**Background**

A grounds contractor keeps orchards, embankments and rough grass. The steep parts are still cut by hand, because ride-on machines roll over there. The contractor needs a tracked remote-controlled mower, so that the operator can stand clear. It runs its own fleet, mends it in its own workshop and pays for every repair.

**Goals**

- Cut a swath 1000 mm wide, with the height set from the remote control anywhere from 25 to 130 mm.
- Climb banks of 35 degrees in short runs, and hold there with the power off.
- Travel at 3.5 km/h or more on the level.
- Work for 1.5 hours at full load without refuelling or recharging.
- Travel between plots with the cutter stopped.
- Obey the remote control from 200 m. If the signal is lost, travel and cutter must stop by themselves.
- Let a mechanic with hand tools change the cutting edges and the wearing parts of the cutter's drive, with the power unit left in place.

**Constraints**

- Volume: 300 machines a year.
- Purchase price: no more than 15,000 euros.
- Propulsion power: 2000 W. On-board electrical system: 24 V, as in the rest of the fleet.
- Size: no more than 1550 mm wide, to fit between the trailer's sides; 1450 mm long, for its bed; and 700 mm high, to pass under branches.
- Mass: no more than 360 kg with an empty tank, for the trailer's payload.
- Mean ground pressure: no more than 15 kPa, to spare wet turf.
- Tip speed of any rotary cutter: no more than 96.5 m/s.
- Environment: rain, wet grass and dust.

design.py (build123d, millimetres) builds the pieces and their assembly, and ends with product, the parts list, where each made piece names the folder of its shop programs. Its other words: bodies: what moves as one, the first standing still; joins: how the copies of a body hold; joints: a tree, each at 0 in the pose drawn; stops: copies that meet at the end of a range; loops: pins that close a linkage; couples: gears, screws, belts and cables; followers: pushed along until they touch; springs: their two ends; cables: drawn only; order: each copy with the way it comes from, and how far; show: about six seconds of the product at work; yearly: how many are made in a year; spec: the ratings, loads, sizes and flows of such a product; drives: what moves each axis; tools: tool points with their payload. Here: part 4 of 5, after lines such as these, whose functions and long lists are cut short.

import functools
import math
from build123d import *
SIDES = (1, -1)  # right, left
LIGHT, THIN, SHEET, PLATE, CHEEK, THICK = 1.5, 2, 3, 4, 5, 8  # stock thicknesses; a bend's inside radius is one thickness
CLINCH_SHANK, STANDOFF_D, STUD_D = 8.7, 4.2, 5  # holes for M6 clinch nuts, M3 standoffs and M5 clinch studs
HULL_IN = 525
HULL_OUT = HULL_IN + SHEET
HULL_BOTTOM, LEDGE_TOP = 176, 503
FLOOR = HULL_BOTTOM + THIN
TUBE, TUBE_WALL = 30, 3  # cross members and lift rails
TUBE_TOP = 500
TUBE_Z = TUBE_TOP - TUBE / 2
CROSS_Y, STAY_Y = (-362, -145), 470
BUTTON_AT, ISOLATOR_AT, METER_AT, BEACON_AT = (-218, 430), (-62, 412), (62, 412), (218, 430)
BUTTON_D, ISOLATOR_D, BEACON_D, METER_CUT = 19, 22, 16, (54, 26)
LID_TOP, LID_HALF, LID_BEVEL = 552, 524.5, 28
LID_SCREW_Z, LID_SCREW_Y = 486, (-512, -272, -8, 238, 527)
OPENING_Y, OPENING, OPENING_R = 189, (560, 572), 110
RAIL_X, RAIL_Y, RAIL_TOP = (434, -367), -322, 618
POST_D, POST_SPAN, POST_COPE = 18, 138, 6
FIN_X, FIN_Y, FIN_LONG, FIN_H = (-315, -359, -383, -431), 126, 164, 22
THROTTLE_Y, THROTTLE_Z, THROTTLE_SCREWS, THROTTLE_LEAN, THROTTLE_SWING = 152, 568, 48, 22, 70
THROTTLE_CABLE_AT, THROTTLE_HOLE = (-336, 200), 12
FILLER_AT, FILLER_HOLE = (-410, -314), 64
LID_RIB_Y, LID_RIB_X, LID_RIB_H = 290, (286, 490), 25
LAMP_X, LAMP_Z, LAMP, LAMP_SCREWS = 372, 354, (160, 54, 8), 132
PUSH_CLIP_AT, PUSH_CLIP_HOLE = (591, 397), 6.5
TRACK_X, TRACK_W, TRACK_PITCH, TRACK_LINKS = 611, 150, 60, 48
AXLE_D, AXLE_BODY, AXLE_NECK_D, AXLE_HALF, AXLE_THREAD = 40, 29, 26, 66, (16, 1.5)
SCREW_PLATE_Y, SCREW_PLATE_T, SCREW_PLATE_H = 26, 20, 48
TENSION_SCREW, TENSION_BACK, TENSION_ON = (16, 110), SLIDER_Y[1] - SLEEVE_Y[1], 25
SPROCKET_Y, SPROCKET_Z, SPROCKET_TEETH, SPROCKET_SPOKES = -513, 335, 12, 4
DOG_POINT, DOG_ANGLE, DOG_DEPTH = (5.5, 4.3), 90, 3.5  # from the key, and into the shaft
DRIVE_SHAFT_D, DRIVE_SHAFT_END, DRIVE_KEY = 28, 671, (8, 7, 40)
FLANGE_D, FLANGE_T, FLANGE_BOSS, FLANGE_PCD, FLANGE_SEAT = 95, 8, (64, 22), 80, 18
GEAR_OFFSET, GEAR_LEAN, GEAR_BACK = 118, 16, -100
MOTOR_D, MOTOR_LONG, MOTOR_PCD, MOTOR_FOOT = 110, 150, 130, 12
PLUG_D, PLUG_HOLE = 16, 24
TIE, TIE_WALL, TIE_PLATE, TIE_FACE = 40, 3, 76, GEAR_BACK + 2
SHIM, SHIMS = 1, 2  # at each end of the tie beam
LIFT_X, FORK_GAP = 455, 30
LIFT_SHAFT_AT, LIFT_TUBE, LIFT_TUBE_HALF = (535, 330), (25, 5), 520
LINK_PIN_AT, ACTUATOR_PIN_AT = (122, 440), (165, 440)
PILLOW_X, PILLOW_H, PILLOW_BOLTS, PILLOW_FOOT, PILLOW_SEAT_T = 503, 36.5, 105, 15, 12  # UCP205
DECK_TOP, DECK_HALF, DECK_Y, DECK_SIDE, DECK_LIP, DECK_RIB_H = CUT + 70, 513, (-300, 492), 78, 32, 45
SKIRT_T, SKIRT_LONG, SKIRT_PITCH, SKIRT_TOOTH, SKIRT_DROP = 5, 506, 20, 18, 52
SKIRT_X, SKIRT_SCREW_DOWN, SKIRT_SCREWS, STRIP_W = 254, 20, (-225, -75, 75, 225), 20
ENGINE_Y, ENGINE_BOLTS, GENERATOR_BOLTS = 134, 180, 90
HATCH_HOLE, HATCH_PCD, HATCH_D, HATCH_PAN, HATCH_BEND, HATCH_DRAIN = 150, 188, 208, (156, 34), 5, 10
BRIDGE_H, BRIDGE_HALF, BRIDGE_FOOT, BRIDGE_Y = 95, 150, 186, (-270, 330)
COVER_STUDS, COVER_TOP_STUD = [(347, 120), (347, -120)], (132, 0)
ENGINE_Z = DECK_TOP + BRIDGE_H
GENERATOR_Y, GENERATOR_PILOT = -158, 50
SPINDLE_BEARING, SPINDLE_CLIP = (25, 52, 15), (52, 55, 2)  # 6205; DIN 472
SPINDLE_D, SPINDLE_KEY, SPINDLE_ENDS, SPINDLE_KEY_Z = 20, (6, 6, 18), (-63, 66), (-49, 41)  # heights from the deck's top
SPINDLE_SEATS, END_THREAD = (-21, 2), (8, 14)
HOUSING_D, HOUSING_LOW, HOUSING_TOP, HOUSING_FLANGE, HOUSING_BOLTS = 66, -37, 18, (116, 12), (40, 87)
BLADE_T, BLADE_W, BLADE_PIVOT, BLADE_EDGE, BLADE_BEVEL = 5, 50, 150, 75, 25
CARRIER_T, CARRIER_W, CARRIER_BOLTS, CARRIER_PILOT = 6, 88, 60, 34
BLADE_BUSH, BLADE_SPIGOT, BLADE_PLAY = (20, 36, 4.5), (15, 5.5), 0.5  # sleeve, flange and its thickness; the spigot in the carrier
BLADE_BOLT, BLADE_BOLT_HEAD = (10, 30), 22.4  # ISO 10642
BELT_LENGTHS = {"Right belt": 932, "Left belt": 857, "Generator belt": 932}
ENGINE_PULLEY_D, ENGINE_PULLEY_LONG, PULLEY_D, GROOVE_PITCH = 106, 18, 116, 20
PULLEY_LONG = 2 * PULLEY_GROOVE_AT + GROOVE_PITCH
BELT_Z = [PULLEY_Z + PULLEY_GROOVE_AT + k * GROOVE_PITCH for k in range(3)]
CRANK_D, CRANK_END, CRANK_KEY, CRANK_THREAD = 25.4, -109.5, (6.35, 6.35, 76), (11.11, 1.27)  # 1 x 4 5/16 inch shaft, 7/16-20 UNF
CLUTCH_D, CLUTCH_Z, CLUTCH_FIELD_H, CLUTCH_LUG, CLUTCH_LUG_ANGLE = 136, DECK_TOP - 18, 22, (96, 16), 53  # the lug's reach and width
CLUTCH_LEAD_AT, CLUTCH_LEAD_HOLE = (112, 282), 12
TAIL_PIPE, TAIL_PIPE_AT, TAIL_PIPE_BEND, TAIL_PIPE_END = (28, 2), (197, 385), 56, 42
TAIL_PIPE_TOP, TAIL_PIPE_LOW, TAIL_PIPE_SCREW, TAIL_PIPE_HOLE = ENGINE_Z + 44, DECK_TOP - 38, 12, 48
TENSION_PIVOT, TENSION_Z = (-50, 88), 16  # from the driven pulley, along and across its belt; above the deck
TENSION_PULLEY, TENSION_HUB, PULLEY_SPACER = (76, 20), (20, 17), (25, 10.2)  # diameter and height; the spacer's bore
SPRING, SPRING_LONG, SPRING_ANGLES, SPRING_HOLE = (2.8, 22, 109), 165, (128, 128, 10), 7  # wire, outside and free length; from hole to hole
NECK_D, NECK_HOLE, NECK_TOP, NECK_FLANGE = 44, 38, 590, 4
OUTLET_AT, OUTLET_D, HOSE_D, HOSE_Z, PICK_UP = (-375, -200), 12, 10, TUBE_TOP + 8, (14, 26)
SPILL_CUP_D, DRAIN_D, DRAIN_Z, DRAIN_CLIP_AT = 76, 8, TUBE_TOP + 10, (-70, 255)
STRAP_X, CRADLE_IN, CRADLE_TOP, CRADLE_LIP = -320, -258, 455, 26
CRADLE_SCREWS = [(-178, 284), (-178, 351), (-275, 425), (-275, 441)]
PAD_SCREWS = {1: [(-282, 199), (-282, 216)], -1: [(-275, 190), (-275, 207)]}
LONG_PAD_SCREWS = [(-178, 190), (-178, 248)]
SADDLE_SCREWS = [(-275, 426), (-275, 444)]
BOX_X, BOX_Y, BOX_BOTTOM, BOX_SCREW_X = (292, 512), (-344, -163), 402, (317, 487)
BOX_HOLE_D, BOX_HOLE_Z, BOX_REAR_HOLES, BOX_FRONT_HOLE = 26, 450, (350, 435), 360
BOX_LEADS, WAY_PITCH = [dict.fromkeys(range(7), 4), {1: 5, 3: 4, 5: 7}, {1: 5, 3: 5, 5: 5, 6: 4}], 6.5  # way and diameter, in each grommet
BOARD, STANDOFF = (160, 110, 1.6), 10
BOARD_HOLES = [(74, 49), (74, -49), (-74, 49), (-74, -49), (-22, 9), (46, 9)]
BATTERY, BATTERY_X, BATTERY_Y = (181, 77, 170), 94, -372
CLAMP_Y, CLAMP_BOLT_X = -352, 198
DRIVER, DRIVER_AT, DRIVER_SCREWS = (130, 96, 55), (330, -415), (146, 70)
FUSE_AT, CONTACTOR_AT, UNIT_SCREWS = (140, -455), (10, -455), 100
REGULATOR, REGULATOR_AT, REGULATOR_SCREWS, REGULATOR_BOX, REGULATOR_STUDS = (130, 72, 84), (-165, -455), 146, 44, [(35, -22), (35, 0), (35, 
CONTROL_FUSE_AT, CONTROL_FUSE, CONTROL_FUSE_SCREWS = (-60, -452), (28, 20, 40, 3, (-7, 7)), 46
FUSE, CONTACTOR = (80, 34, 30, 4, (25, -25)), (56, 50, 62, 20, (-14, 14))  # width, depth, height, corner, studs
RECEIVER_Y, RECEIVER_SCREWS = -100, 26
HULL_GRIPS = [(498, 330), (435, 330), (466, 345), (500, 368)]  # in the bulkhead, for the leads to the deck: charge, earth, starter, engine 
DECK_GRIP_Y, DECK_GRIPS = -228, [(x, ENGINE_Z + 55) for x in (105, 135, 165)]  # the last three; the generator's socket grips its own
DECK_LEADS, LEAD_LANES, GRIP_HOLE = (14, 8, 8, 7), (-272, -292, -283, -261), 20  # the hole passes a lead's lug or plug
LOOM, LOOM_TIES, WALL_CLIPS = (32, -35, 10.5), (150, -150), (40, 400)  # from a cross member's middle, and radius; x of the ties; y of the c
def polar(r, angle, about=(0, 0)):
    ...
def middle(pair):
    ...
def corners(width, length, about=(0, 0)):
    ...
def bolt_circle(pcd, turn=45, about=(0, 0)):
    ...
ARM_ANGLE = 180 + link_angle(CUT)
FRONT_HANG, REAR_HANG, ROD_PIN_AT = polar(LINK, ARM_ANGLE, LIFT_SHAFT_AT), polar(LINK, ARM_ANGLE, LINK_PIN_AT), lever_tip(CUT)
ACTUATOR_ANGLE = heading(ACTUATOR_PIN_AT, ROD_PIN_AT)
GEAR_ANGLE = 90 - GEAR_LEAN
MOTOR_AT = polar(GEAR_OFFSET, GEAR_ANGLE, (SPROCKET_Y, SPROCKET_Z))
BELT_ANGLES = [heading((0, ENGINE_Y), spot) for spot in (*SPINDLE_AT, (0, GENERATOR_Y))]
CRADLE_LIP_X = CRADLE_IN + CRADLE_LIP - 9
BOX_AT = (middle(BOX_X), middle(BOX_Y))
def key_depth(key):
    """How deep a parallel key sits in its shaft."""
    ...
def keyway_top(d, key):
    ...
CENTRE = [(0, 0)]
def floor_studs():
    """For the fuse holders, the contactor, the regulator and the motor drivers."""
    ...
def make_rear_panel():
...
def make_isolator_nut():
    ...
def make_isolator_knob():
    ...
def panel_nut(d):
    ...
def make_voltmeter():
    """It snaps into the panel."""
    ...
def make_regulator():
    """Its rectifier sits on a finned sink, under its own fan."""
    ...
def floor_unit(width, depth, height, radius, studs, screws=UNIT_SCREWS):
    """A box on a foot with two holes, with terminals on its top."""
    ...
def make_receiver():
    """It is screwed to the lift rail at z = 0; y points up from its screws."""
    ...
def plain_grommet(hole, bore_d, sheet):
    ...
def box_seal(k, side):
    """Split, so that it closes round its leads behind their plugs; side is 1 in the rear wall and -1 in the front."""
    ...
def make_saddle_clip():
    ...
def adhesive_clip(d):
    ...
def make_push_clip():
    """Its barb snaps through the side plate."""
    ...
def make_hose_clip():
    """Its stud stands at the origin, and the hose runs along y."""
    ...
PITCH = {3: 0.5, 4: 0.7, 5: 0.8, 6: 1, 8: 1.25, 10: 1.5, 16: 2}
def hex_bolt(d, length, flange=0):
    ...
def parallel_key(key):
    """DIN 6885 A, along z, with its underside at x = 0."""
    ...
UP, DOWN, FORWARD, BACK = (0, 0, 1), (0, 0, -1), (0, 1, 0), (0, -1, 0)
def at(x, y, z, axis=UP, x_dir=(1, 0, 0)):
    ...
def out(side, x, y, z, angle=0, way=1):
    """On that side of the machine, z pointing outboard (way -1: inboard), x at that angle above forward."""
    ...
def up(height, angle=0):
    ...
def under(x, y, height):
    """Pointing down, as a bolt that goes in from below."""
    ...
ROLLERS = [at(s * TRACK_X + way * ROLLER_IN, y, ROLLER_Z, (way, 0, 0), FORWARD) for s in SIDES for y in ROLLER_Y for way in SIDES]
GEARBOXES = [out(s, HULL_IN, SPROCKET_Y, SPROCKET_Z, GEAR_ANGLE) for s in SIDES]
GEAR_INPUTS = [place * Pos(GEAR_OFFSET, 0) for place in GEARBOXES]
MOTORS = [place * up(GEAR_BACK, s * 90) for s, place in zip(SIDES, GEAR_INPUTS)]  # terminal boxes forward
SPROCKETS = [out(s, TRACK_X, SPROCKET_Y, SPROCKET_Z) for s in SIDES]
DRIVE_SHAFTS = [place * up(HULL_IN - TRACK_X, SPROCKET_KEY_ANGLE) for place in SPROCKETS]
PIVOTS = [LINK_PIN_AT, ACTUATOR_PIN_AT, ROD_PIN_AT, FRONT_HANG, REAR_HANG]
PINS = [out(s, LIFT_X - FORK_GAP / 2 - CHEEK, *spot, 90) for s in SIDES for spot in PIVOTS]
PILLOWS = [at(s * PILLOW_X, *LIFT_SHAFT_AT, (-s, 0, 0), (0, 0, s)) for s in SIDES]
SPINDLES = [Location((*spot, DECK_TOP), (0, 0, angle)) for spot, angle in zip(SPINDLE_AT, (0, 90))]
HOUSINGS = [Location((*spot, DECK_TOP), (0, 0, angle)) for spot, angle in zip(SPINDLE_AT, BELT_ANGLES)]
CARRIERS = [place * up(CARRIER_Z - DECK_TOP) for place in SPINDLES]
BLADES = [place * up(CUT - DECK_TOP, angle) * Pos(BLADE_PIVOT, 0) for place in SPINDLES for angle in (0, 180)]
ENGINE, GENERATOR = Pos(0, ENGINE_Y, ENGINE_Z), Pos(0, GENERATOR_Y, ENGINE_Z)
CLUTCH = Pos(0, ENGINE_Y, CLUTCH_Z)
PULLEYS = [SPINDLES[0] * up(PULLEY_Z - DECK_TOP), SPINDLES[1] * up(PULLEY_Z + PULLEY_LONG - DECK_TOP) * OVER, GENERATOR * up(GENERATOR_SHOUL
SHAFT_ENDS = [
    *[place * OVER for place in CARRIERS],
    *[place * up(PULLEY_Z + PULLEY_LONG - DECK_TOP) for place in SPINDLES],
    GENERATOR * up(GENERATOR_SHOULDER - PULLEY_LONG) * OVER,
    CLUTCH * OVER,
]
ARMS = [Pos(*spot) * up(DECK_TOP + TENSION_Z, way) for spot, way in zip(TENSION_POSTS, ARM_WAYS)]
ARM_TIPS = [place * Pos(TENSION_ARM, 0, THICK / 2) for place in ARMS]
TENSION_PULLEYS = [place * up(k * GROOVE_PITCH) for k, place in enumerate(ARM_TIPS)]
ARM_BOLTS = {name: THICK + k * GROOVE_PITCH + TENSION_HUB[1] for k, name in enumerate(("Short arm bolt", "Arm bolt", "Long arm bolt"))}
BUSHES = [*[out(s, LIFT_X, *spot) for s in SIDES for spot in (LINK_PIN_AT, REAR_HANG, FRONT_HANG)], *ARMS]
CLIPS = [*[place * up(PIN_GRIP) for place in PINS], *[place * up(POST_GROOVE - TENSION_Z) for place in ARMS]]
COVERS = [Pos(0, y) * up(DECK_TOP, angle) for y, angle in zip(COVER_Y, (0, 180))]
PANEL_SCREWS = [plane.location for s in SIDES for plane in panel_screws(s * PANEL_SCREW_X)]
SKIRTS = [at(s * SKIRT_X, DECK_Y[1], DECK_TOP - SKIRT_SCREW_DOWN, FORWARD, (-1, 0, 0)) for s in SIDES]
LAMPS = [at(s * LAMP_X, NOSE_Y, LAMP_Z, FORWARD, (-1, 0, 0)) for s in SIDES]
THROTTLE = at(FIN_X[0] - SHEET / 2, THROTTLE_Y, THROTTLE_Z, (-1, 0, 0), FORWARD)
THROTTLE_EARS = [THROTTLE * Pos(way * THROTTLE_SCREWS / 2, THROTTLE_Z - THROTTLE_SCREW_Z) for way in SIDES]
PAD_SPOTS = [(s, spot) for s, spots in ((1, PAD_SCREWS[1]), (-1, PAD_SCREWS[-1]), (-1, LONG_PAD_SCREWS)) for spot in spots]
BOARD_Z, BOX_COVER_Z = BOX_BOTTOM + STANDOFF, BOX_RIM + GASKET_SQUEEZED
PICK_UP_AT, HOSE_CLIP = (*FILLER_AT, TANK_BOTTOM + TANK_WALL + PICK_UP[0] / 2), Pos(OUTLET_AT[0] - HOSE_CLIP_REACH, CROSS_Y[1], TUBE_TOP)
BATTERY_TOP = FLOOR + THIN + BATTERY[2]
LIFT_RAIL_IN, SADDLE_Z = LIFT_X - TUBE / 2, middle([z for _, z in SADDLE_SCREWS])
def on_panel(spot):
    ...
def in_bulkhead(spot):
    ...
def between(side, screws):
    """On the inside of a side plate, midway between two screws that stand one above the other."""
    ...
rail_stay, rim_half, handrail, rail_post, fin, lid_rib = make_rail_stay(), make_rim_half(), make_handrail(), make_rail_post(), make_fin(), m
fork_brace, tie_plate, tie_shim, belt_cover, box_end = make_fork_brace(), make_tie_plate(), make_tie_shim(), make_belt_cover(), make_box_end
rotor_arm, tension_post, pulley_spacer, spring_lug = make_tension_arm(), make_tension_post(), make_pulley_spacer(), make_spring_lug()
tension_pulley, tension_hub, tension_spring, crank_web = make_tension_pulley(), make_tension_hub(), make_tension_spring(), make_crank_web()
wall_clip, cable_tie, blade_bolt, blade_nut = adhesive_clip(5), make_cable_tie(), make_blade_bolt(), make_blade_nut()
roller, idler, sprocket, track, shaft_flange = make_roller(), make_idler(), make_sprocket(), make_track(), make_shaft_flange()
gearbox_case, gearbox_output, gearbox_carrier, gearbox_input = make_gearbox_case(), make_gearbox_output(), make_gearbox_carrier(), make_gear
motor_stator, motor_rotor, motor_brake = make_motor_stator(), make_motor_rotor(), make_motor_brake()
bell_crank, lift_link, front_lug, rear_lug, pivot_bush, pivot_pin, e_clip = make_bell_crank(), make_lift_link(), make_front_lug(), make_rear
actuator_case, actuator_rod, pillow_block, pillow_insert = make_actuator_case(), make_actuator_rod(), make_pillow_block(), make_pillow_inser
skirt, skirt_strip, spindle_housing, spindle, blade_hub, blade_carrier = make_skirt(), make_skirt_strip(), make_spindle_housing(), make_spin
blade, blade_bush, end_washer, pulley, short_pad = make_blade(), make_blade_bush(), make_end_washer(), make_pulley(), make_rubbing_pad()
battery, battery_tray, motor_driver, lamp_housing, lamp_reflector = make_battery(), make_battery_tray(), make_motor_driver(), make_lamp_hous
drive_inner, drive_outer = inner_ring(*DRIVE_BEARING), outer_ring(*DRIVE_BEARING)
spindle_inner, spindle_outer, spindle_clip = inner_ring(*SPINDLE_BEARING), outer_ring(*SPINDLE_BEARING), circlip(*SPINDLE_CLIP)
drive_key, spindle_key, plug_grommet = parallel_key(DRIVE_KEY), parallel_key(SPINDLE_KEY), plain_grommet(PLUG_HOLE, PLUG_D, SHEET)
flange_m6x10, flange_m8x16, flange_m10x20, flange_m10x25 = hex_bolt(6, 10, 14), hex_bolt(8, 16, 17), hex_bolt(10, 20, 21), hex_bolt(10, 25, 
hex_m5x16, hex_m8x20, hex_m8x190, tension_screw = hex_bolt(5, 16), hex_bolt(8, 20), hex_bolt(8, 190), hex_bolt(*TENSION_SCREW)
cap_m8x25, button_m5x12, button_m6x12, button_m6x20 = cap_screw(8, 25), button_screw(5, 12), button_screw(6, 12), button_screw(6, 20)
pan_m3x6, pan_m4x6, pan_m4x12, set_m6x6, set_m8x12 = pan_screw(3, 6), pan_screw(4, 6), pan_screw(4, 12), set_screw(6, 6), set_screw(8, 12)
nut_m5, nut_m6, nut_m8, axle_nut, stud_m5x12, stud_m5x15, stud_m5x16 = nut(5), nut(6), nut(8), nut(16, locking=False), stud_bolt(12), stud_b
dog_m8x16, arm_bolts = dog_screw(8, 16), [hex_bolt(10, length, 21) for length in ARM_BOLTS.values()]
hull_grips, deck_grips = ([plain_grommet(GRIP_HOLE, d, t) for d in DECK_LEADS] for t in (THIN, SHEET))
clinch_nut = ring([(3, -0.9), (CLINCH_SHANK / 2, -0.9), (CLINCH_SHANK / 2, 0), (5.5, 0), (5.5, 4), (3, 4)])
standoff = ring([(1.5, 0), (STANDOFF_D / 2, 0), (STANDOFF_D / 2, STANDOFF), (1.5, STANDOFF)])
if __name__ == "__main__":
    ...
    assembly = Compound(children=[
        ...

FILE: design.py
        *[place * gearbox_case for place in GEARBOXES],  # Gearbox case
        *[place * gearbox_output for place in DRIVE_SHAFTS],  # Gearbox output
        *[place * gearbox_carrier for place in GEAR_INPUTS],  # Gearbox carrier
        *[place * gearbox_input for place in GEAR_INPUTS],  # Gearbox input
        *[place * motor_stator for place in MOTORS],  # Motor stator
        *[place * up(GEAR_BACK) * motor_rotor for place in GEAR_INPUTS],  # Motor rotor
        *[place * up(-MOTOR_LONG) * motor_brake for place in MOTORS],  # Motor brake
        *[place * under(*spot, -MOTOR_FOOT) * cap_m8x25 for place in MOTORS for spot in bolt_circle(MOTOR_PCD)],  # Motor screw
        out(1, 0, SPROCKET_Y, SPROCKET_Z, GEAR_ANGLE) * Rot(90, 0, 0) * make_tie_beam(),  # Tie beam-1
        *[place * under(0, 0, TIE_END) * tie_plate for place in GEARBOXES],  # Tie plate
        *[place * up(TIE_END + n * SHIM, angle) * tie_shim for place, angle in zip(GEARBOXES, (0, 180)) for n in range(SHIMS)],  # Tie shim
        *[place * under(*spot, TIE_END - THICK) * cap_m8x25 for place in GEARBOXES for spot in bolt_circle(FLANGE_PCD)],  # Tie screw
        *[out(s, HULL_IN, *MOTOR_AT) * plug_grommet for s in SIDES],  # Oil plug grommet
        *[place * up(SHEET) * shaft_flange for place in GEARBOXES],  # Shaft flange
        *[place * up(DRIVE_BEARING_Z) * drive_inner for place in GEARBOXES],  # Shaft bearing inner ring
        *[place * up(DRIVE_BEARING_Z) * drive_outer for place in GEARBOXES],  # Shaft bearing outer ring
        *[place * Pos(*spot, SHEET + FLANGE_T) * cap_m8x25 for place in GEARBOXES for spot in bolt_circle(FLANGE_PCD)],  # Flange screw
        *[place * Pos(DRIVE_SHAFT_D / 2 - key_depth(DRIVE_KEY), 0, DRIVE_KEY_Z) * drive_key for place in DRIVE_SHAFTS],  # Sprocket key
        *[place * sprocket for place in SPROCKETS],  # Sprocket
        *[place * SET_SCREW_PLANE.location * up(keyway_top(DRIVE_SHAFT_D, DRIVE_KEY) - 0.3 + 12) * set_m8x12 for place in SPROCKETS],  # Sprocket set screw
        *[place * DOG_SCREW_PLANE.location * up(DRIVE_SHAFT_D / 2 - DOG_DEPTH + 16) * dog_m8x16 for place in SPROCKETS],  # Sprocket dog screw
        *[Pos(s * TRACK_X, 0) * track for s in SIDES],  # Track
        out(1, 0, *LIFT_SHAFT_AT) * make_lift_tube(),  # Lift tube-1
        *[out(1, x, *LIFT_SHAFT_AT, ARM_ANGLE) * bell_crank for x in CHEEK_X],  # Bell crank
        *[out(1, s * LIFT_X, *LIFT_SHAFT_AT, ARM_ANGLE) * Rot(90, 0, 0) * crank_web for s in SIDES],  # Crank web
        *[place * pillow_block for place in PILLOWS],  # Pillow block
        *[place * pillow_insert for place in PILLOWS],  # Pillow insert
        *[place * at(0, -LIFT_TUBE[0] / 2 - 6, 17.5, BACK) * set_m6x6 for place in PILLOWS],  # Pillow set screw
        *[place * at(way * PILLOW_BOLTS / 2, PILLOW_H - PILLOW_FOOT, 0, BACK) * flange_m10x25 for place in PILLOWS for way in SIDES],  # Pillow bolt
        *[out(s, LIFT_X, *LINK_PIN_AT, ARM_ANGLE) * lift_link for s in SIDES],  # Lift link
        *[place * pivot_bush for place in BUSHES],  # Pivot bush
        *[place * pivot_pin for place in PINS],  # Pivot pin
        *[place * e_clip for place in CLIPS],  # Pin clip
        *[Location((s * LIFT_X, *ACTUATOR_PIN_AT), (ACTUATOR_ANGLE, 0, 0)) * actuator_case for s in SIDES],  # Actuator case
        *[Location((s * LIFT_X, *ROD_PIN_AT), (ACTUATOR_ANGLE, 0, 0)) * actuator_rod for s in SIDES],  # Actuator rod
        up(DECK_TOP) * make_deck(),  # Deck-1
        *[Pos(s * LIFT_X, *FRONT_HANG) * front_lug for s in SIDES],  # Front lug
        Pos(0, FRONT_HANG[0], DECK_TOP) * make_deck_rib(),  # Deck rib-1
        *[Pos(*spot, DECK_TOP - SHEET) * stud_m5x12 for spot in hood_studs() + on_covers(COVER_STUDS)],  # Deck stud
        *[under(*spot, DECK_TOP) * stud_m5x12 for spot in hatch_studs()],  # Hatch stud
        Pos(0, ENGINE_Y, DECK_TOP - SHEET - HATCH_PAN[1]) * make_hatch(),  # Hatch-1
        *[under(*spot, DECK_TOP - SHEET - LIGHT) * nut_m5 for spot in hatch_studs()],  # Hatch nut
        *[Pos(x, *REAR_HANG) * rear_lug for x in CHEEK_X],  # Rear lug
        *[place * skirt for place in SKIRTS],  # Skirt
        *[place * up(SKIRT_T) * skirt_strip for place in SKIRTS],  # Skirt strip
        *[place * Pos(x, 0, SKIRT_T + THIN) * button_m6x20 for place in SKIRTS for x in SKIRT_SCREWS],  # Skirt screw
        *[place * under(x, 0, -SHEET) * nut_m6 for place in SKIRTS for x in SKIRT_SCREWS],  # Skirt nut
        *[place * spindle_housing for place in HOUSINGS],  # Spindle housing
        *[place * under(*spot, -SHEET) * flange_m8x16 for place in HOUSINGS for spot in corners(*HOUSING_BOLTS)],  # Housing bolt
        *[place * up(z) * spindle_clip for place in HOUSINGS for z in (SPINDLE_SEATS[0], SPINDLE_SEATS[1] - SPINDLE_CLIP[2])],  # Spindle circlip
        *[place * up(z) * spindle_inner for place in SPINDLES for z in (SPINDLE_SEATS[0] - SPINDLE_BEARING[2], SPINDLE_SEATS[1])],  # Spindle bearing inner ring
        *[place * up(z) * spindle_outer for place in SPINDLES for z in (SPINDLE_SEATS[0] - SPINDLE_BEARING[2], SPINDLE_SEATS[1])],  # Spindle bearing outer ring
        *[place * spindle for place in SPINDLES],  # Spindle
        *[place * Pos(SPINDLE_D / 2 - key_depth(SPINDLE_KEY), 0, z) * spindle_key for place in SPINDLES for z in SPINDLE_KEY_Z],  # Spindle key
        GENERATOR * Pos(SPINDLE_D / 2 - key_depth(SPINDLE_KEY), 0, GENERATOR_SHOULDER - PULLEY_LONG / 2) * spindle_key,  # Spindle key-5
        *[place * up(CARRIER_T) * blade_hub for place in CARRIERS],  # Blade hub
        *[place * blade_carrier for place in CARRIERS],  # Blade carrier
        *[place * under(0, way * CARRIER_BOLTS / 2, 0) * flange_m8x16 for place in CARRIERS for way in SIDES],  # Carrier bolt
        *[place * blade for place in BLADES],  # Blade
        *[place * blade_bush for place in BLADES],  # Blade bush
        *[place * under(0, 0, -BLADE_BUSH[2]) * blade_bolt for place in BLADES],  # Blade bolt
        *[place * up(BLADE_T + BLADE_PLAY + CARRIER_T) * blade_nut for place in BLADES],  # Blade nut
        *[place * pulley for place in PULLEYS],  # Pulley
        *[place * end_washer for place in SHAFT_ENDS[:-1]],  # End washer
        SHAFT_ENDS[-1] * make_crankshaft_washer(),  # Crankshaft washer-1
        *[place * up(PLATE) * flange_m8x16 for place in SHAFT_ENDS[:-1]],  # End bolt

        SHAFT_ENDS[-1] * up(THICK) * hex_bolt(CRANK_THREAD[0], 31.8),  # Crankshaft bolt-1
        up(DECK_TOP) * make_engine_bridge(),  # Engine bridge-1
        *[Pos(*spot, ENGINE_Z - PLATE) * stud_m5x15 for spot in on_covers([COVER_TOP_STUD])],  # Bridge stud
        Pos(0, DECK_GRIP_Y) * make_deck_cable_bracket(),  # Deck cable bracket-1
        *[under(*spot, DECK_TOP - SHEET) * hex_m8x20 for spot in bridge_bolts()],  # Bridge bolt
        *[Pos(*spot, DECK_TOP + PLATE) * nut_m8 for spot in bridge_bolts()],  # Bridge nut
        ENGINE * make_engine_block(),  # Engine block-1
        ENGINE * make_crankshaft(),  # Crankshaft-1
        ENGINE * make_engine_shroud(),  # Engine shroud-1
        ENGINE * make_fan_guard(),  # Fan guard-1
        ENGINE * make_air_cleaner(),  # Air cleaner-1
        ENGINE * Pos(*OIL_CAP_AT, 228) * make_oil_cap(),  # Oil cap-1
        ENGINE * Pos(*SILENCER_AT) * make_silencer(),  # Silencer-1
        Pos(*TAIL_PIPE_AT, TAIL_PIPE_TOP) * make_tail_pipe(),  # Tail pipe-1
        *[out(1, TAIL_PIPE_AT[0] + way * TAIL_PIPE[0] / 2, TAIL_PIPE_AT[1], TAIL_PIPE_TOP - TAIL_PIPE_SCREW, 0, way) * pan_m4x6 for way in SIDES],  # Tail pipe screw
        *[ENGINE * under(*spot, -PLATE) * flange_m10x25 for spot in corners(ENGINE_BOLTS, ENGINE_BOLTS)],  # Engine bolt
        ENGINE * Pos(CRANK_D / 2 - key_depth(CRANK_KEY), 0, CRANK_KEY_Z) * parallel_key(CRANK_KEY),  # Crankshaft key-1
        ENGINE * up(CRANK_SHOULDER - ENGINE_PULLEY_LONG) * make_engine_pulley(),  # Engine pulley-1
        CLUTCH * make_clutch_rotor(),  # Clutch rotor-1
        CLUTCH * up(0, CLUTCH_LUG_ANGLE) * make_clutch_field(),  # Clutch field-1
        Pos(*CLUTCH_LEAD_AT, ENGINE_Z - PLATE) * plain_grommet(CLUTCH_LEAD_HOLE, 5, PLATE),  # Bridge grommet-1
        GENERATOR * make_generator(),  # Generator-1
        GENERATOR * make_generator_rotor(),  # Generator rotor-1
        *[GENERATOR * under(*spot, -PLATE) * flange_m8x16 for spot in corners(GENERATOR_BOLTS, GENERATOR_BOLTS)],  # Generator bolt
        Pos(0, ENGINE_Y) * up(BELT_Z[0], BELT_ANGLES[0]) * v_belt(0),  # Right belt-1
        Pos(0, ENGINE_Y) * up(BELT_Z[1], BELT_ANGLES[1]) * v_belt(1),  # Left belt-1
        Pos(0, ENGINE_Y) * up(BELT_Z[2], BELT_ANGLES[2]) * v_belt(2),  # Generator belt-1
        *[Pos(*spot, DECK_TOP) * tension_post for spot in TENSION_POSTS],  # Tension post
        *[place * rotor_arm for place in ARMS[:2]],  # Tension arm
        ARMS[2] * make_generator_arm(),  # Generator arm-1
        *[ARM_TIPS[k] * up(n * GROOVE_PITCH) * pulley_spacer for k in BELTS for n in range(k)],  # Pulley spacer
        *[place * tension_hub for place in TENSION_PULLEYS],  # Tension hub
        *[place * tension_pulley for place in TENSION_PULLEYS],  # Tension pulley
        TENSION_PULLEYS[0] * up(TENSION_HUB[1]) * arm_bolts[0],  # Short arm bolt-1
        TENSION_PULLEYS[1] * up(TENSION_HUB[1]) * arm_bolts[1],  # Arm bolt-1
        TENSION_PULLEYS[2] * up(TENSION_HUB[1]) * arm_bolts[2],  # Long arm bolt-1
        *[Pos(*spot) * up(DECK_TOP, way) * spring_lug for spot, way in zip(SPRING_LUGS, SPRING_WAYS)],  # Spring lug
        *[Pos(*spot) * up(DECK_TOP + TENSION_Z, way) * tension_spring for spot, way in zip(TAIL_TIPS, SPRING_WAYS)],  # Tension spring
        *[place * belt_cover for place in COVERS],  # Belt cover
        *[place * Pos(*spot) * nut_m5 for place in COVERS for spot in (*[(*foot, LIGHT) for foot in COVER_STUDS], (*COVER_TOP_STUD, BRIDGE_H + LIGHT))],  # Cover nut
        up(DECK_TOP) * make_generator_hood(),  # Generator hood-1
        *[Pos(*spot, DECK_TOP + LIGHT) * nut_m5 for spot in hood_studs()],  # Hood nut
        *[between(s, PAD_SCREWS[s]) * short_pad for s in SIDES],  # Rubbing pad
        between(-1, LONG_PAD_SCREWS) * make_long_rubbing_pad(),  # Long rubbing pad-1
        *[out(s, HULL_OUT, *spot) * pan_m4x12 for s, spot in PAD_SPOTS],  # Pad screw
        Location() * make_tank_cradle(),  # Tank cradle-1
        *[under(CRADLE_LIP_X, y, TUBE_TOP - TUBE - THIN) * nut_m5 for y in CROSS_Y],  # Cradle nut
        between(1, SADDLE_SCREWS) * make_saddle_clip(),  # Saddle clip-1
        *[out(s, HULL_OUT, *spot) * button_m5x12 for s, spots in zip(SIDES, (SADDLE_SCREWS, CRADLE_SCREWS)) for spot in spots],  # Side screw
        *[out(s, HULL_IN - THIN, *spot, 0, -1) * nut_m5 for s, spots in zip(SIDES, (SADDLE_SCREWS, CRADLE_SCREWS)) for spot in spots],  # Side nut
        Location() * make_fuel_tank(),  # Fuel tank-1
        Pos(*OUTLET_AT, TUBE_TOP) * make_fuel_outlet(),  # Fuel outlet-1
        at(*PICK_UP_AT, FORWARD) * make_fuel_pick_up(),  # Fuel pick-up-1
        HOSE_CLIP * stud_m5x12,  # Hose clip stud-1
        HOSE_CLIP * make_hose_clip(),  # Hose clip-1
        HOSE_CLIP * up(2) * nut_m5,  # Hose clip nut-1
        Pos(*FILLER_AT, TUBE_TOP + NECK_FLANGE) * make_spill_cup(),  # Spill cup-1
        out(-1, HULL_IN, *DRAIN_CLIP_AT, 0, -1) * adhesive_clip(DRAIN_D),  # Drain clip-1
        Pos(*FILLER_AT, TUBE_TOP) * make_filler_neck(),  # Filler neck-1
        Location() * make_tank_pad(),  # Tank pad-1
        Pos(*FILLER_AT, NECK_TOP) * make_fuel_cap(),  # Fuel cap-1
        Pos(*FILLER_AT, NECK_TOP + 6) * make_fuel_key(),  # Fuel cap key-1
        Pos(STRAP_X, 0, TUBE_TOP) * make_tank_strap(),  # Tank strap-1
        *[Pos(STRAP_X, y, TUBE_TOP + SHEET) * nut_m5 for y in CROSS_Y],  # Strap nut
        *[Pos(s * BATTERY_X, BATTERY_Y, FLOOR + THIN) * battery for s in SIDES],  # Battery
        Pos(0, CLAMP_Y, BATTERY_TOP) * make_battery_bar(),  # Battery bar-1
        *[under(s * CLAMP_BOLT_X, CLAMP_Y, HULL_BOTTOM) * hex_m8x190 for s in SIDES],  # Battery bolt
        *[Pos(s * CLAMP_BOLT_X, CLAMP_Y, BATTERY_TOP + CHEEK) * nut_m8 for s in SIDES],  # Battery nut
        *[Pos(s * DRIVER_AT[0], DRIVER_AT[1], FLOOR) * motor_driver for s in SIDES],  # Motor driver
        Pos(*FUSE_AT, FLOOR) * floor_unit(*FUSE),  # Main fuse-1
        Pos(*CONTACTOR_AT, FLOOR) * floor_unit(*CONTACTOR),  # Contactor-1
        Pos(*REGULATOR_AT, FLOOR) * make_regulator(),  # Regulator-1
        Pos(*CONTROL_FUSE_AT) * up(FLOOR, 90) * floor_unit(*CONTROL_FUSE, CONTROL_FUSE_SCREWS),  # Control fuse-1
        *[Pos(*spot, FLOOR + SHEET) * nut_m5 for spot in floor_studs()],  # Floor nut
        Location() * make_control_box(),  # Control box-1
        *[Pos(*spot, BOX_BOTTOM) * standoff for spot in standoffs()],  # Standoff
        *[Pos(x + way * THIN / 2, 0) * box_end for x, way in zip(BOX_X, SIDES)],  # Box end
        at(BOX_REAR_HOLES[0], BOX_Y[0] + THIN, BOX_HOLE_Z, BACK) * box_seal(0, 1),  # Panel lead seal-1
        at(BOX_REAR_HOLES[1], BOX_Y[0] + THIN, BOX_HOLE_Z, BACK) * box_seal(1, 1),  # Engine lead seal-1
        at(BOX_FRONT_HOLE, BOX_Y[1] - THIN, BOX_HOLE_Z, FORWARD, (-1, 0, 0)) * box_seal(2, -1),  # Lift lead seal-1
        Pos(*BOX_AT, BOARD_Z) * make_control_board(),  # Control board-1
        *[Pos(*spot, BOARD_Z + BOARD[2]) * pan_m3x6 for spot in standoffs()],  # Board screw
        up(BOX_RIM) * make_box_gasket(),  # Box gasket-1
        up(BOX_COVER_Z) * make_box_cover(),  # Box cover-1
        *[Pos(*spot, BOX_COVER_Z + THIN) * nut_m5 for spot in box_studs()],  # Box nut
        in_bulkhead(HULL_GRIPS[0]) * hull_grips[0],  # Charge lead bush-1
        *[in_bulkhead(spot) * hull_grips[1] for spot in HULL_GRIPS[1:3]],  # Starter lead bush
        in_bulkhead(HULL_GRIPS[3]) * hull_grips[3],  # Engine lead bush-1
        *[at(x, DECK_GRIP_Y, z, BACK) * deck_grips[1] for x, z in DECK_GRIPS[:2]],  # Deck starter lead bush
        at(DECK_GRIPS[2][0], DECK_GRIP_Y, DECK_GRIPS[2][1], BACK) * deck_grips[3],  # Deck engine lead bush-1
        *[Pos(x, y) * up(TUBE_Z, angle) * cable_tie for y, angle in zip(CROSS_Y, (180, 0)) for x in LOOM_TIES],  # Cable tie
        *[out(s, HULL_IN, y, SADDLE_Z, 90, -1) * wall_clip for s in SIDES for y in WALL_CLIPS],  # Wall clip
        out(1, HULL_IN, *PUSH_CLIP_AT, 0, -1) * make_push_clip(),  # Push clip-1
        at(LIFT_RAIL_IN, RECEIVER_Y, TUBE_Z, (-1, 0, 0), BACK) * make_receiver(),  # Receiver-1
        *[out(1, LIFT_RAIL_IN - SHEET, RECEIVER_Y + way * RECEIVER_SCREWS / 2, TUBE_Z, 0, -1) * pan_m3x6 for way in SIDES],  # Receiver screw
        *[place * lamp_housing for place in LAMPS],  # Lamp housing
        *[place * Pos(way * (2 + LAMP_WINDOW[0] / 2), 0, LAMP[2] - 2) * lamp_reflector for place in LAMPS for way in SIDES],  # Lamp reflector
        *[place * under(way * LAMP_SCREWS / 2, 0, -THIN) * pan_m4x6 for place in LAMPS for way in SIDES],  # Lamp screw
        Location() * make_rear_panel(),  # Rear panel-1
        on_panel(BUTTON_AT) * make_start_button(),  # Start button-1
        on_panel(BUTTON_AT) * under(0, 0, -THIN) * panel_nut(BUTTON_D),  # Button nut-1
        on_panel(ISOLATOR_AT) * make_isolator(),  # Isolator-1
        on_panel(ISOLATOR_AT) * make_isolator_knob(),  # Isolator knob-1
        on_panel(ISOLATOR_AT) * make_isolator_nut(),  # Isolator nut-1
        on_panel(METER_AT) * make_voltmeter(),  # Voltmeter-1
        on_panel(BEACON_AT) * make_beacon(),  # Warning lamp-1
        on_panel(BEACON_AT) * make_beacon_lens(),  # Warning lamp lens-1
        on_panel(BEACON_AT) * under(0, 0, -THIN) * panel_nut(BEACON_D),  # Warning lamp nut-1
        *[place * up(THIN) * flange_m6x10 for place in PANEL_SCREWS],  # Panel screw
        up(LID_TOP) * make_lid(),  # Lid-1
        *[Pos(0, OPENING_Y) * up(LID_TOP, angle) * rim_half for angle in (0, 180)],  # Rim half
        *[Pos(x, RAIL_Y, LID_TOP) * handrail for x in RAIL_X],  # Handrail
        *[Pos(*spot, LID_TOP + RAIL_RISE) * rail_post for spot in rail_feet(POST_SPAN)],  # Rail post
        *[Pos(x, FIN_Y, LID_TOP) * fin for x in FIN_X],  # Fin
        *[Pos(s * middle(LID_RIB_X), LID_RIB_Y, LID_TOP - THIN) * lid_rib for s in SIDES],  # Lid rib
        *[out(s, LID_HALF - THIN, y, LID_SCREW_Z, 0, -1) * clinch_nut for s in SIDES for y in LID_SCREW_Y],  # Lid nut
        *[out(s, HULL_OUT, y, LID_SCREW_Z) * button_m6x12 for s in SIDES for y in LID_SCREW_Y],  # Lid screw
        Pos(*THROTTLE_CABLE_AT, LID_TOP - THIN) * plain_grommet(THROTTLE_HOLE, 9, THIN),  # Lid grommet-1
        THROTTLE * make_throttle_base(),  # Throttle base-1
        THROTTLE * up(0, -THROTTLE_LEAN) * make_throttle_lever(),  # Throttle lever-1
        *[place * up(SHEET) * hex_m5x16 for place in THROTTLE_EARS],  # Throttle screw
        *[place * under(0, 0, -SHEET) * nut_m5 for place in THROTTLE_EARS],  # Throttle nut
    ])


# The product

TEAL, ZINC, BLACK_STEEL, BLACK, GREY = "#0cb0b8 paint", "zinc steel", "blackened steel", "black plastic", "#3b3c42 plastic"
S235 = "mild steel S235"
HANDS = list(enumerate(zip(SIDES, ("right", "left"))))


def made(material, finish, *names):
    return {name: {"folder": name.lower().replace(" ", "_"), "material": material, "finish": finish} for name in names}


def bought(what, *names, **more):
    return {name: {"bought": what, **more} for name in names}


def thread(d, start, end, male=False, pitch=None):
    return {"male": male, "d": d, "pitch": pitch or PITCH[d], "from": list(start), "to": list(end)}


def tapped(d, spots, start, end, pitch=None):
    return [thread(d, (*spot, start), (*spot, end), pitch=pitch) for spot in spots]


def studded(d, start, end, pitch=None):
    return [thread(d, (0, 0, start), (0, 0, end), True, pitch)]


def flange_bolt(d, length, *names):
    return bought(f"DIN6921 M{d}x{length} serrated hexagon flange bolt", *names, finish=ZINC, material="steel", threads=studded(d, 0, -length))


def bearing(size, grams, place, play=""):
    shares = (("inner", 0.3), ("outer", 0.7))
    return {f"{place} bearing {name} ring": {"bought": f"sealed ball bearing {size}-2RS{play}", "finish": "steel", "material": "steel", "grams": round(share * grams)}
        for name, share in shares}


ENGINE_UNIT = "petrol engine 608 cc 11.5 kW, vertical shaft, with 24 V starter, solenoid, fuel pump, fuel cut-off valve and spark-arresting silencer"
GEARBOX_UNIT = "planetary and spur gearbox 30:1, offset output, 200 N m"
MOTOR_UNIT = "brushless motor 24 V 1000 W 3000 rpm with Hall sensors and 6 N m spring-applied brake"
GENERATOR_UNIT = "permanent-magnet generator 28 V 2500 W, self-ventilated"
CLUTCH_UNIT = "electromagnetic blade clutch and brake 24 V 50 W 110 N m, 1 inch bore, two SPA grooves"
TENSION_UNIT = "flat idler pulley {} x {} on a sealed ball bearing, 10 mm bore".format(*TENSION_PULLEY)
ACTUATOR_UNIT = "linear actuator 24 V 60 W 2500 N, 76 mm stroke, 332 mm closed, self-locking, with limit switches"
LAMP_UNIT = "LED work lamp 24 V 10 W"
ISOLATOR_UNIT = "battery isolator switch 24 V 200 A, with 15 A auxiliary contact"
BEACON_UNIT = "warning lamp 24 V 0.5 W, 16 mm"
THROTTLE_UNIT = "throttle lever with friction disc"
CAP_UNIT = "vented locking fuel cap M44x3 with keys"
GEARBOX_THREADS = tapped(8, bolt_circle(FLANGE_PCD), 0, -18) + tapped(8, bolt_circle(FLANGE_PCD), TIE_FACE, TIE_FACE + 16)
GEARBOX_THREADS += tapped(8, bolt_circle(MOTOR_PCD, about=INPUT[0]), GEAR_BACK, GEAR_BACK + 18)

# Screws that have no locknut, serration or nylon patch are set with medium threadlocker.
pieces = {
    **made(S235, TEAL, "Belly pan", "Right side plate", "Left side plate", "Nose", "Cross member", "Rail stay", "Battery tray", "Lift rail", "Anchor cheek",
        "Pillow seat", "Panel tab", "Doubler", "Shelf", "Gusset", "Front gusset", "Nose strap"),
    **made(S235, TEAL, "Beam", "Pedestal", "Sleeve", "Screw plate", "Screw cheek", "Slider", "Slider cap", "Fork half", "Rear panel", "Lid", "Rim half", "Handrail",
        "Rail post", "Fin", "Lid rib"),
    **made(S235, TEAL, "Generator hood", "Tank cradle", "Control box", "Box cover", "Fork brace", "Tie beam", "Tie plate", "Box end", "Deck cable bracket"),
    **made("structural steel S355", TEAL, "Lift tube"),
    **made(S235, TEAL, "Bell crank", "Crank web", "Lift link", "Deck", "Deck rib", "Belt cover", "Front lug", "Rear lug", "Spring lug", "Engine bridge"),
    **made("steel DC01", TEAL, "Hatch"),
    **made(S235, ZINC, "Skirt strip", "End washer", "Crankshaft washer", "Tank strap", "Battery bar", "Idler spacer", "Tie shim", "Tension arm", "Generator arm",
        "Pulley spacer"),
    **made("structural steel S355", "steel", "Roller axle", "Tension post"),
    **made("stainless steel 304", "stainless steel", "Tail pipe"),
    **made("structural steel S355", "black paint", "Blade carrier"),
    **made("steel C45", ZINC, "Idler axle", "Pivot pin", "Spindle", "Blade hub"),
    **made("steel C45", "#b9a45c zinc steel", "Shaft flange"),
    **made("alloy steel 42CrMo4", BLACK_STEEL, "Blade", "Blade bush"),
    **made("ductile iron", "#3a3738 paint", "Sprocket", "Idler"),
    **made("cast iron", BLACK_STEEL, "Pulley", "Engine pulley"),
    **made("aluminium 6061-T6", "aluminium", "Spindle housing"),
    **made("phosphor bronze", "bronze", "Pivot bush"),
    **made("PA6-GF30", "#46474d plastic", "Roller"),
    **made("acetal (POM)", BLACK, "Rubbing pad", "Long rubbing pad"),
    **made("HDPE", BLACK, "Fuel tank"),
    **made("rubber NR", "black rubber", "Skirt"),
    **made("foam", "black foam", "Box gasket"),
    **made("FR4", "green", "Control board"),
    **bought("rubber track belt 150 x 60 x 48 with steel cords", "Track", finish="#38383c rubber", material="rubber", grams=12500),
    **bought(GEARBOX_UNIT, "Gearbox case", finish="grey paint", material="aluminium", grams=3000, threads=GEARBOX_THREADS),
    **bought(GEARBOX_UNIT, "Gearbox output", finish="steel", material="steel", grams=2400),
    **bought(GEARBOX_UNIT, "Gearbox carrier", finish="steel", material="steel", grams=1300),
    **bought(GEARBOX_UNIT, "Gearbox input", finish="steel", material="steel", grams=150),
    **bought(MOTOR_UNIT, "Motor stator", finish="black paint", material="aluminium", grams=3300),
    **bought(MOTOR_UNIT, "Motor rotor", finish="steel", material="steel", grams=1400),
    **bought(MOTOR_UNIT, "Motor brake", finish=ZINC, material="steel", grams=1300),
    **bought(ACTUATOR_UNIT, "Actuator case", finish="black paint", material="aluminium", grams=1700),
    **bought(ACTUATOR_UNIT, "Actuator rod", finish="stainless steel", material="stainless steel", grams=400),
    **bought("pillow block bearing UCP205", "Pillow block", finish="dark grey paint", material="cast iron", grams=680),
    **bought("pillow block bearing UCP205", "Pillow insert", finish="steel", material="steel", grams=120,
        threads=[thread(6, (0, -17, 17.5), (0, -LIFT_TUBE[0] / 2, 17.5))]),
    **bought(ENGINE_UNIT, "Engine block", finish="#55565a paint", material="aluminium", grams=22000, threads=tapped(10, corners(ENGINE_BOLTS, ENGINE_BOLTS), 0, 28)),
    **bought(ENGINE_UNIT, "Crankshaft", finish=BLACK_STEEL, material="steel", grams=12500,
        threads=tapped(CRANK_THREAD[0], CENTRE, CRANK_END, CRANK_END + 30, CRANK_THREAD[1])),
    **bought(ENGINE_UNIT, "Engine shroud", finish=GREY, material="PA6-GF30", grams=1400),
    **bought(ENGINE_UNIT, "Fan guard", finish=GREY, material="PA6-GF30", grams=200),
    **bought(ENGINE_UNIT, "Air cleaner", finish=GREY, material="PA6-GF30", grams=600),
    **bought(ENGINE_UNIT, "Oil cap", finish="#e8c21c plastic", material="PA6", grams=40),
    **bought(ENGINE_UNIT, "Silencer", finish="black paint", material="steel", grams=2800,
        threads=[thread(4, *[(STUB_AT[0] + s * (STUB_D / 2 - depth), STUB_AT[1], STUB_AT[2] - TAIL_PIPE_SCREW) for depth in (0, STUB_WALL)]) for s in SIDES]),
    **bought(GENERATOR_UNIT, "Generator", finish="aluminium", material="aluminium", grams=5200, threads=tapped(8, corners(GENERATOR_BOLTS, GENERATOR_BOLTS), 0, 18)),
    **bought(GENERATOR_UNIT, "Generator rotor", finish="steel", material="steel", grams=2600,
        threads=tapped(END_THREAD[0], CENTRE, GENERATOR_END, GENERATOR_END + END_THREAD[1])),
    **bought(CLUTCH_UNIT, "Clutch rotor", finish=ZINC, material="steel", grams=2200),
    **bought(CLUTCH_UNIT, "Clutch field", finish="black paint", material="steel", grams=1100),
    **bought(TENSION_UNIT, "Tension pulley", finish=ZINC, material="steel", grams=170),
    **bought(TENSION_UNIT, "Tension hub", finish="steel", material="steel", grams=30),
    **bought("extension spring {} x {} x {}, 3.4 N/mm, 40 N initial tension".format(*SPRING), "Tension spring", finish=ZINC, material="spring steel", grams=80),
    **{name: {"bought": f"aramid V-belt SPA {length}", "finish": "black rubber", "material": "rubber", "grams": 110} for name, length in BELT_LENGTHS.items()},
    **bought("sealed lead battery 12 V 20 Ah", "Battery", finish=BLACK, material="ABS", grams=6000),
    **bought("brushless motor driver 24 V 120 A peak, with brake output", "Motor driver", finish="aluminium", material="aluminium", grams=850),
    **bought("ANL fuse 125 A in its holder", "Main fuse", finish=BLACK, material="PBT-GF30", grams=120),
    **bought("blade fuse 15 A in its holder", "Control fuse", finish=BLACK, material="PBT-GF30", grams=30),
    **bought("contactor 24 V 200 A", "Contactor", finish=BLACK, material="PBT-GF30", grams=400),
    **bought("rectifier and charge regulator 28 V 100 A, with heat sink and fan", "Regulator", finish="aluminium", material="aluminium", grams=1100),
    **bought("radio receiver 2.4 GHz 5 V, with failsafe", "Receiver", finish="#d9a514 plastic", material="ABS", grams=90),
    **bought(LAMP_UNIT, "Lamp housing", finish=BLACK, material="aluminium", grams=130, threads=tapped(4, [(s * LAMP_SCREWS / 2, 0) for s in SIDES], 0, LAMP[2] - 2.5)),
    **bought(LAMP_UNIT, "Lamp reflector", finish="#e4e6ee plastic", material="PC", grams=10),
    **bought("push button switch 19 mm 24 V 5 A", "Start button", finish="stainless steel", material="stainless steel", grams=25, threads=studded(BUTTON_D, 0, -28, 1)),
    **bought(ISOLATOR_UNIT, "Isolator", finish=BLACK, material="PA6-GF30", grams=220, threads=studded(ISOLATOR_D, 4, 0, 1.5)),
    **bought("ring nut M22x1.5", "Isolator nut", finish=BLACK, material="PA6-GF30", threads=tapped(ISOLATOR_D, CENTRE, 0, 4, 1.5)),
    **bought(ISOLATOR_UNIT, "Isolator knob", finish="#c8181e plastic", material="PA6", grams=15),
    **bought("panel voltmeter 24 V", "Voltmeter", finish=BLACK, material="ABS", grams=25),
    **bought(BEACON_UNIT, "Warning lamp", finish="chrome", material="brass", grams=20, threads=studded(BEACON_D, 0, -24, 1)),
    **bought(BEACON_UNIT, "Warning lamp lens", finish="#8e1622 plastic", material="PC", grams=2),
    **{
        name: {"bought": f"panel nut M{d}x{pitch}", "finish": "chrome", "material": "brass", "threads": tapped(d, CENTRE, 0, 4, pitch)}
        for name, d, pitch in (("Button nut", BUTTON_D, 1), ("Warning lamp nut", BEACON_D, 1))
    },
    **bought(THROTTLE_UNIT, "Throttle base", "Throttle lever", finish=ZINC, material="steel", grams=45),
    **bought(CAP_UNIT, "Fuel cap", finish="#1673b8 paint", material="zinc", grams=120, threads=tapped(NECK_D, CENTRE, -10, 0, 3)),
    **bought(CAP_UNIT, "Fuel cap key", finish=BLACK, material="steel", grams=20),

    **bought("spin-weld filler neck M44x3", "Filler neck", finish=BLACK, material="HDPE", threads=studded(NECK_D, NECK_TOP - TUBE_TOP, NECK_TOP - TUBE_TOP - 14, 3)),
    **bought("self-adhesive foam pad 65 x 140", "Tank pad", finish="black foam", material="foam"),
    **bought("push-in tank elbow with fuel tap and hose clip, for 6 mm hose", "Fuel outlet", finish=BLACK, material="rubber NBR", grams=15),
    **bought("weighted fuel strainer 14 x 26", "Fuel pick-up", finish="brass", material="brass", grams=22),
    **bought(f"filler spill cup with drain, for a {NECK_D} mm neck", "Spill cup", finish="black rubber", material="rubber NBR"),
    **bought(f"rubber grommet for a {PLUG_HOLE} mm hole", "Oil plug grommet", finish="black rubber", material="rubber"),
    **{
        f"{name} lead seal": {"bought": f"split sealing grommet for {len(ways)} leads, {BOX_HOLE_D} mm hole", "finish": "black rubber", "material": "TPE"}
        for name, ways in zip(("Panel", "Engine", "Lift"), BOX_LEADS)
    },
    **bought(f"rubber grommet for a {CLUTCH_LEAD_HOLE} mm hole in {PLATE} mm plate", "Bridge grommet", finish="black rubber", material="rubber"),
    **bought(f"rubber grommet for a {THROTTLE_HOLE} mm hole", "Lid grommet", finish="black rubber", material="rubber"),
    **bought("cable saddle 6 mm", "Saddle clip", finish=BLACK, material="PA6"),
    **bought("self-adhesive cable clip 5 mm", "Wall clip", finish=BLACK, material="PA6"),
    **bought(f"rubber-lined P-clip {HOSE_D} mm", "Hose clip", finish=ZINC, material="steel", grams=8),
    **bought(f"self-adhesive hose clip {DRAIN_D} mm", "Drain clip", finish=BLACK, material="PA6"),
    **bought(f"push-mount cable clip 5 mm, for a {PUSH_CLIP_HOLE} mm hole", "Push clip", finish=BLACK, material="PA6"),
    **bought("cable tie 4.8 x 250", "Cable tie", finish=BLACK, material="PA6", flexible=True),
    **{
        f"{name} lead bush": {"bought": f"split strain-relief bush for {DECK_LEADS[lane]} mm cable, {GRIP_HOLE} mm hole in {t} mm sheet", "finish": "black rubber",
            "material": "TPE"}
        for name, lane, t in (("Charge", 0, THIN), ("Starter", 1, THIN), ("Engine", 3, THIN), ("Deck starter", 1, SHEET), ("Deck engine", 3, SHEET))
    },
    **bearing(6204, 106, "Roller"),
    **bearing(6204, 106, "Idler"),
    **bearing(6205, 128, "Spindle", " C3"),
    **bearing(6006, 116, "Shaft"),
    **bought("circlip DIN472 47", "Roller circlip", "Idler circlip", finish=BLACK_STEEL, material="spring steel", flexible=True),
    **bought("circlip DIN472 52", "Spindle circlip", finish=BLACK_STEEL, material="spring steel", flexible=True),
    **bought("DIN6799 9", "Pin clip"),
    **{name: {"bought": "parallel key DIN6885 {}x{}x{}".format(*key), "finish": "steel", "material": "steel"} for name,
        key in (("Sprocket key", DRIVE_KEY), ("Spindle key", SPINDLE_KEY))},
    **bought("parallel key 1/4 inch square, 3 inch long", "Crankshaft key", finish="steel", material="steel"),
    **bought("hexagon bolt 7/16-20 UNF x 1 1/4", "Crankshaft bolt", finish=ZINC, material="steel", threads=studded(CRANK_THREAD[0], 0, -31.8, CRANK_THREAD[1])),
    **flange_bolt(6, 10, "Panel screw"),
    **flange_bolt(8, 16, "Housing bolt", "Generator bolt", "Carrier bolt", "End bolt"),
    **flange_bolt(10, 20, "Idler bolt"),
    **flange_bolt(10, 25, "Pillow bolt", "Engine bolt"),
    **{name: piece for name, length in ARM_BOLTS.items() for piece in flange_bolt(10, length, name).values()},
    **bought("ISO4017 M5x16", "Throttle screw"),
    **bought("ISO4017 M8x20", "Bridge bolt"),
    **bought("ISO4017 M8x190", "Battery bolt"),
    **bought("ISO10642 M{}x{}".format(*BLADE_BOLT), "Blade bolt", finish=BLACK_STEEL),  # class 10.9, tightened to 50 N m
    **bought("hexagon bolt M{}x{} with nylon locking patch".format(*TENSION_SCREW), "Tension screw", finish=BLACK_STEEL, material="steel",
        threads=studded(TENSION_SCREW[0], 0, -TENSION_SCREW[1])),
    **bought("ISO4762 M8x25", "Motor screw", "Flange screw", "Tie screw", finish=BLACK_STEEL),
    **bought("ISO7380 M5x12", "Side screw"),
    **bought("ISO7380 M6x12", "Lid screw", finish=BLACK_STEEL),
    **bought("ISO7380 M6x20", "Skirt screw", finish=BLACK_STEEL),
    **bought("ISO7045 M3x6", "Board screw", "Receiver screw"),
    **bought("ISO7045 M4x6", "Lamp screw"),
    **bought("ISO7045 M4x12", "Pad screw"),
    **bought("ISO4026 M6x6", "Pillow set screw"),
    **bought("ISO4026 M8x12", "Sprocket set screw"),
    **bought("dog-point set screw ISO 4028 M8x16", "Sprocket dog screw", finish=BLACK_STEEL, material="steel", threads=studded(8, 0, DOG_POINT[1] - 16)),
    **bought("ISO7045 M4x6", "Tail pipe screw", finish="stainless steel"),
    **bought("ISO7089 M16", "Axle washer"),
    **bought("ISO7040 M5", "Side nut", "Throttle nut", "Floor nut", "Hood nut", "Cover nut", "Hatch nut", "Cradle nut", "Strap nut", "Box nut", "Hose clip nut"),
    **bought("ISO7040 M6", "Skirt nut"),
    **bought("ISO7040 M8", "Bridge nut", "Battery nut"),
    **bought("flange locknut DIN 6926 M10, class 10", "Blade nut", finish=ZINC, material="steel", threads=tapped(BLADE_BOLT[0], CENTRE, 0, 11.4)),
    **bought("thin nut M{}x{} with nylon locking patch".format(*AXLE_THREAD), "Axle nut", finish=ZINC, material="steel",
        threads=tapped(AXLE_THREAD[0], CENTRE, 0, 8, AXLE_THREAD[1])),
    **bought("STUD M5x12", "Deck stud", "Hatch stud"),
    **bought("STUD M5x15", "Floor stud", "Bridge stud"),
    **bought("weld stud M5x12 ISO 13918", "Strap stud", "Cradle stud", "Hose clip stud", finish="steel", material=S235, threads=studded(STUD_D, 12, 1)),
    **bought("weld stud M5x16 ISO 13918", "Box stud", finish="steel", material=S235, threads=studded(STUD_D, 16, 1)),
    **bought("CLINCH M6", "Lid nut"),
    **bought(f"STANDOFF M3x{STANDOFF}", "Standoff"),
}
pieces["Screw plate"]["threads"] = tapped(TENSION_SCREW[0], CENTRE, 0, SCREW_PLATE_T)


def of(k, name, count=1):
    """The k-th set of that many copies."""
    return [f"{name}-{k * count + n + 1}" for n in range(count)]


def every(name, count):
    return of(0, name, count)


def sets(k, *names):
    """The k-th set of each piece; a pair is a name and the number in a set."""
    return [copy for name in names for copy in (of(k, *name) if isinstance(name, tuple) else of(k, name))]


def put(copies, way=None, travel=60, **more):
    step = {"put": [copies] if isinstance(copies, str) else copies, **more}
    return {**step, "from": list(way), "travel": travel} if way else step


def aside(name, *steps):
    return {"group": name, "steps": list(steps)}


def hinge(name, on, point, axis, **more):
    return {"name": name, "type": "hinge", "on": on, "moves": name, "at": list(point), "axis": list(axis), **more}


def pin(k, pivot):
    return sets(len(PIVOTS) * k + PIVOTS.index(pivot), "Pivot pin", "Pin clip")


X_AXIS, ROLLING = (1, 0, 0), (-1, 0, 0)
ENGINE_PARTS = ["Engine block-1", "Engine shroud-1", "Fan guard-1", "Air cleaner-1", "Oil cap-1", "Silencer-1"]
SIDE_PLATES = ["Right side plate-1", "Left side plate-1"]
HULL_BUSHES, DECK_BUSHES = sets(0, "Charge lead bush", ("Starter lead bush", 2), "Engine lead bush"), sets(0, ("Deck starter lead bush", 2), "Deck engine lead bush")
BOX_SEALS = sets(0, "Panel lead seal", "Engine lead seal", "Lift lead seal")
FLOOR_STUDS = len(floor_studs())
ACTUATOR_WAY = (0, *polar(1, ACTUATOR_ANGLE))

bodies = {
    "hull": ["Belly pan-1"],
    "lift shaft": ["Lift tube-1", *sets(0, ("Bell crank", 4), ("Crank web", 2), ("Pillow insert", 2), ("Pillow set screw", 2)),
        *[copy for k in (0, 1) for pivot in (ROD_PIN_AT, FRONT_HANG) for copy in pin(k, pivot)]],
    "deck": [
        *sets(0, "Deck", ("Front lug", 2), ("Rear lug", 4), ("Skirt", 2), ("Skirt strip", 2), ("Skirt screw", 8), ("Skirt nut", 8), ("Spindle housing", 2),
            ("Housing bolt", 8), ("Spindle circlip", 4), ("Spindle bearing outer ring", 4)),
        *sets(0, "Engine bridge", ("Bridge bolt", 6), ("Bridge nut", 6), ("Engine bolt", 4), "Generator", ("Generator bolt", 4), "Generator hood", ("Hood nut", 4),
            *BELT_LENGTHS),
        *sets(0, "Deck rib", ("Deck stud", 8), "Hatch", ("Hatch stud", 4), ("Hatch nut", 4), ("Belt cover", 2), ("Cover nut", 6), ("Bridge stud", 2),
            "Deck cable bracket"), *DECK_BUSHES,
        *sets(0, "Clutch field", "Bridge grommet", "Tail pipe", ("Tail pipe screw", 2), ("Tension post", 3), ("Spring lug", 3), ("Tension spring", 3)),
        *every("Pin clip", len(CLIPS))[len(PINS):], *ENGINE_PARTS, "Pivot bush-3", "Pivot bush-6", *pin(0, REAR_HANG), *pin(1, REAR_HANG),
    ],
    "crankshaft": sets(0, "Crankshaft", "Crankshaft key", "Engine pulley", "Clutch rotor", "Crankshaft washer", "Crankshaft bolt"),
    "generator": ["Generator rotor-1", "Spindle key-5", "Pulley-3", "End washer-5", "End bolt-5"],
    "throttle": ["Throttle lever-1"],
}
joints = [
    hinge("lift shaft", "hull", (0, *LIFT_SHAFT_AT), X_AXIS),
    hinge("deck", "lift shaft", (0, *FRONT_HANG), X_AXIS),
    hinge("crankshaft", "deck", (0, ENGINE_Y, ENGINE_Z), DOWN),
    hinge("generator", "deck", (0, GENERATOR_Y, ENGINE_Z), DOWN),
    hinge("throttle", "hull", (FIN_X[0], THROTTLE_Y, THROTTLE_Z), X_AXIS, range=[0, THROTTLE_SWING], holds_by=["Throttle lever-1", "Throttle base-1"]),
]
couples = [{"follows": "generator", "drive": "crankshaft", "between": ["Pulley-3", "Engine pulley-1"], "belt": "Generator belt-1"}]
drives = [{"joint": "crankshaft", "by": ["Engine block-1", "Crankshaft-1"], "rated": 30, "peak": 36, "speed": 21600}]
loops, followers, stops, springs = [], [], [], []

# Steel is MIG welded, in stitches on the thin sheet; weld studs are shot on with a stud gun, and the filler neck is spin-welded.
joins = [
    *[["Belly pan-1", copy, "weld"] for copy in every("Battery tray", 2)],
    *[["Lid-1", copy, "weld"] for copy in sets(0, ("Rim half", 2), ("Handrail", 2), ("Rail post", 4), ("Fin", 4), ("Lid rib", 2))],
    *[["Lid-1", copy, "press"] for copy in every("Lid nut", 10)],
    *[["Lift tube-1", copy, "weld"] for copy in every("Bell crank", 4)],
    *[[f"Crank web-{n // 2 + 1}", copy, "weld"] for n, copy in enumerate(every("Bell crank", 4))],
    *[["Deck-1", copy, "weld"] for copy in sets(0, ("Front lug", 2), ("Rear lug", 4), "Deck rib", ("Tension post", 3), ("Spring lug", 3))],
    *[["Deck rib-1", copy, "weld"] for copy in every("Front lug", 2)],
    *[["Tie beam-1", copy, "weld"] for copy in every("Tie plate", 2)],
    *[[f"Cross member-{n % 2 + 1}", copy, "weld"] for n, copy in enumerate(sets(0, ("Strap stud", 2), ("Box stud", 4), ("Cradle stud", 2)))],
    *[["Control box-1", copy, "weld"] for copy in every("Box end", 2)],
    ["Engine bridge-1", "Deck cable bracket-1", "weld"],
    *[["Belly pan-1", copy, "press"] for copy in every("Floor stud", FLOOR_STUDS)],
    *[["Deck-1", copy, "press"] for copy in sets(0, ("Deck stud", 8), ("Hatch stud", 4))],
    *[["Engine bridge-1", copy, "press"] for copy in every("Bridge stud", 2)],
    *[[bracket, copy, "snap"] for bracket, bushes in (("Belly pan-1", HULL_BUSHES), ("Deck cable bracket-1", DECK_BUSHES)) for copy in bushes],
    *[[copy, f"Cross member-{k + 1}", "tie"] for k in (0, 1) for copy in of(k, "Cable tie", 2)],
    *[[copy, SIDE_PLATES[k], "glue"] for k in (0, 1) for copy in of(k, "Wall clip", 2)],
    *[["Control box-1", copy, "press"] for copy in every("Standoff", len(BOARD_HOLES))],
    *[["Control box-1", copy, "snap"] for copy in BOX_SEALS],
    ["Bridge grommet-1", "Engine bridge-1", "snap"],
    ["Push clip-1", "Right side plate-1", "snap"],
    ["Drain clip-1", "Left side plate-1", "glue"],
    ["Cross member-2", "Hose clip stud-1", "weld"],
    ["Spill cup-1", "Filler neck-1", "press"],
    ["Fuel pick-up-1", "Fuel tank-1", "rests"],
    ["Voltmeter-1", "Rear panel-1", "snap"],
    ["Lid grommet-1", "Lid-1", "snap"],
    ["Fuel outlet-1", "Fuel tank-1", "snap"],
    ["Filler neck-1", "Fuel tank-1", "weld"],
    ["Tank pad-1", "Tank cradle-1", "glue"],
    *[[f"Pin clip-{n + 1}", f"Pivot pin-{n + 1}", "snap"] for n in range(len(PINS))],
    *[[f"Roller bearing outer ring-{n + 1}", f"Roller-{n + 1}", "press"] for n in range(len(ROLLERS))],
]
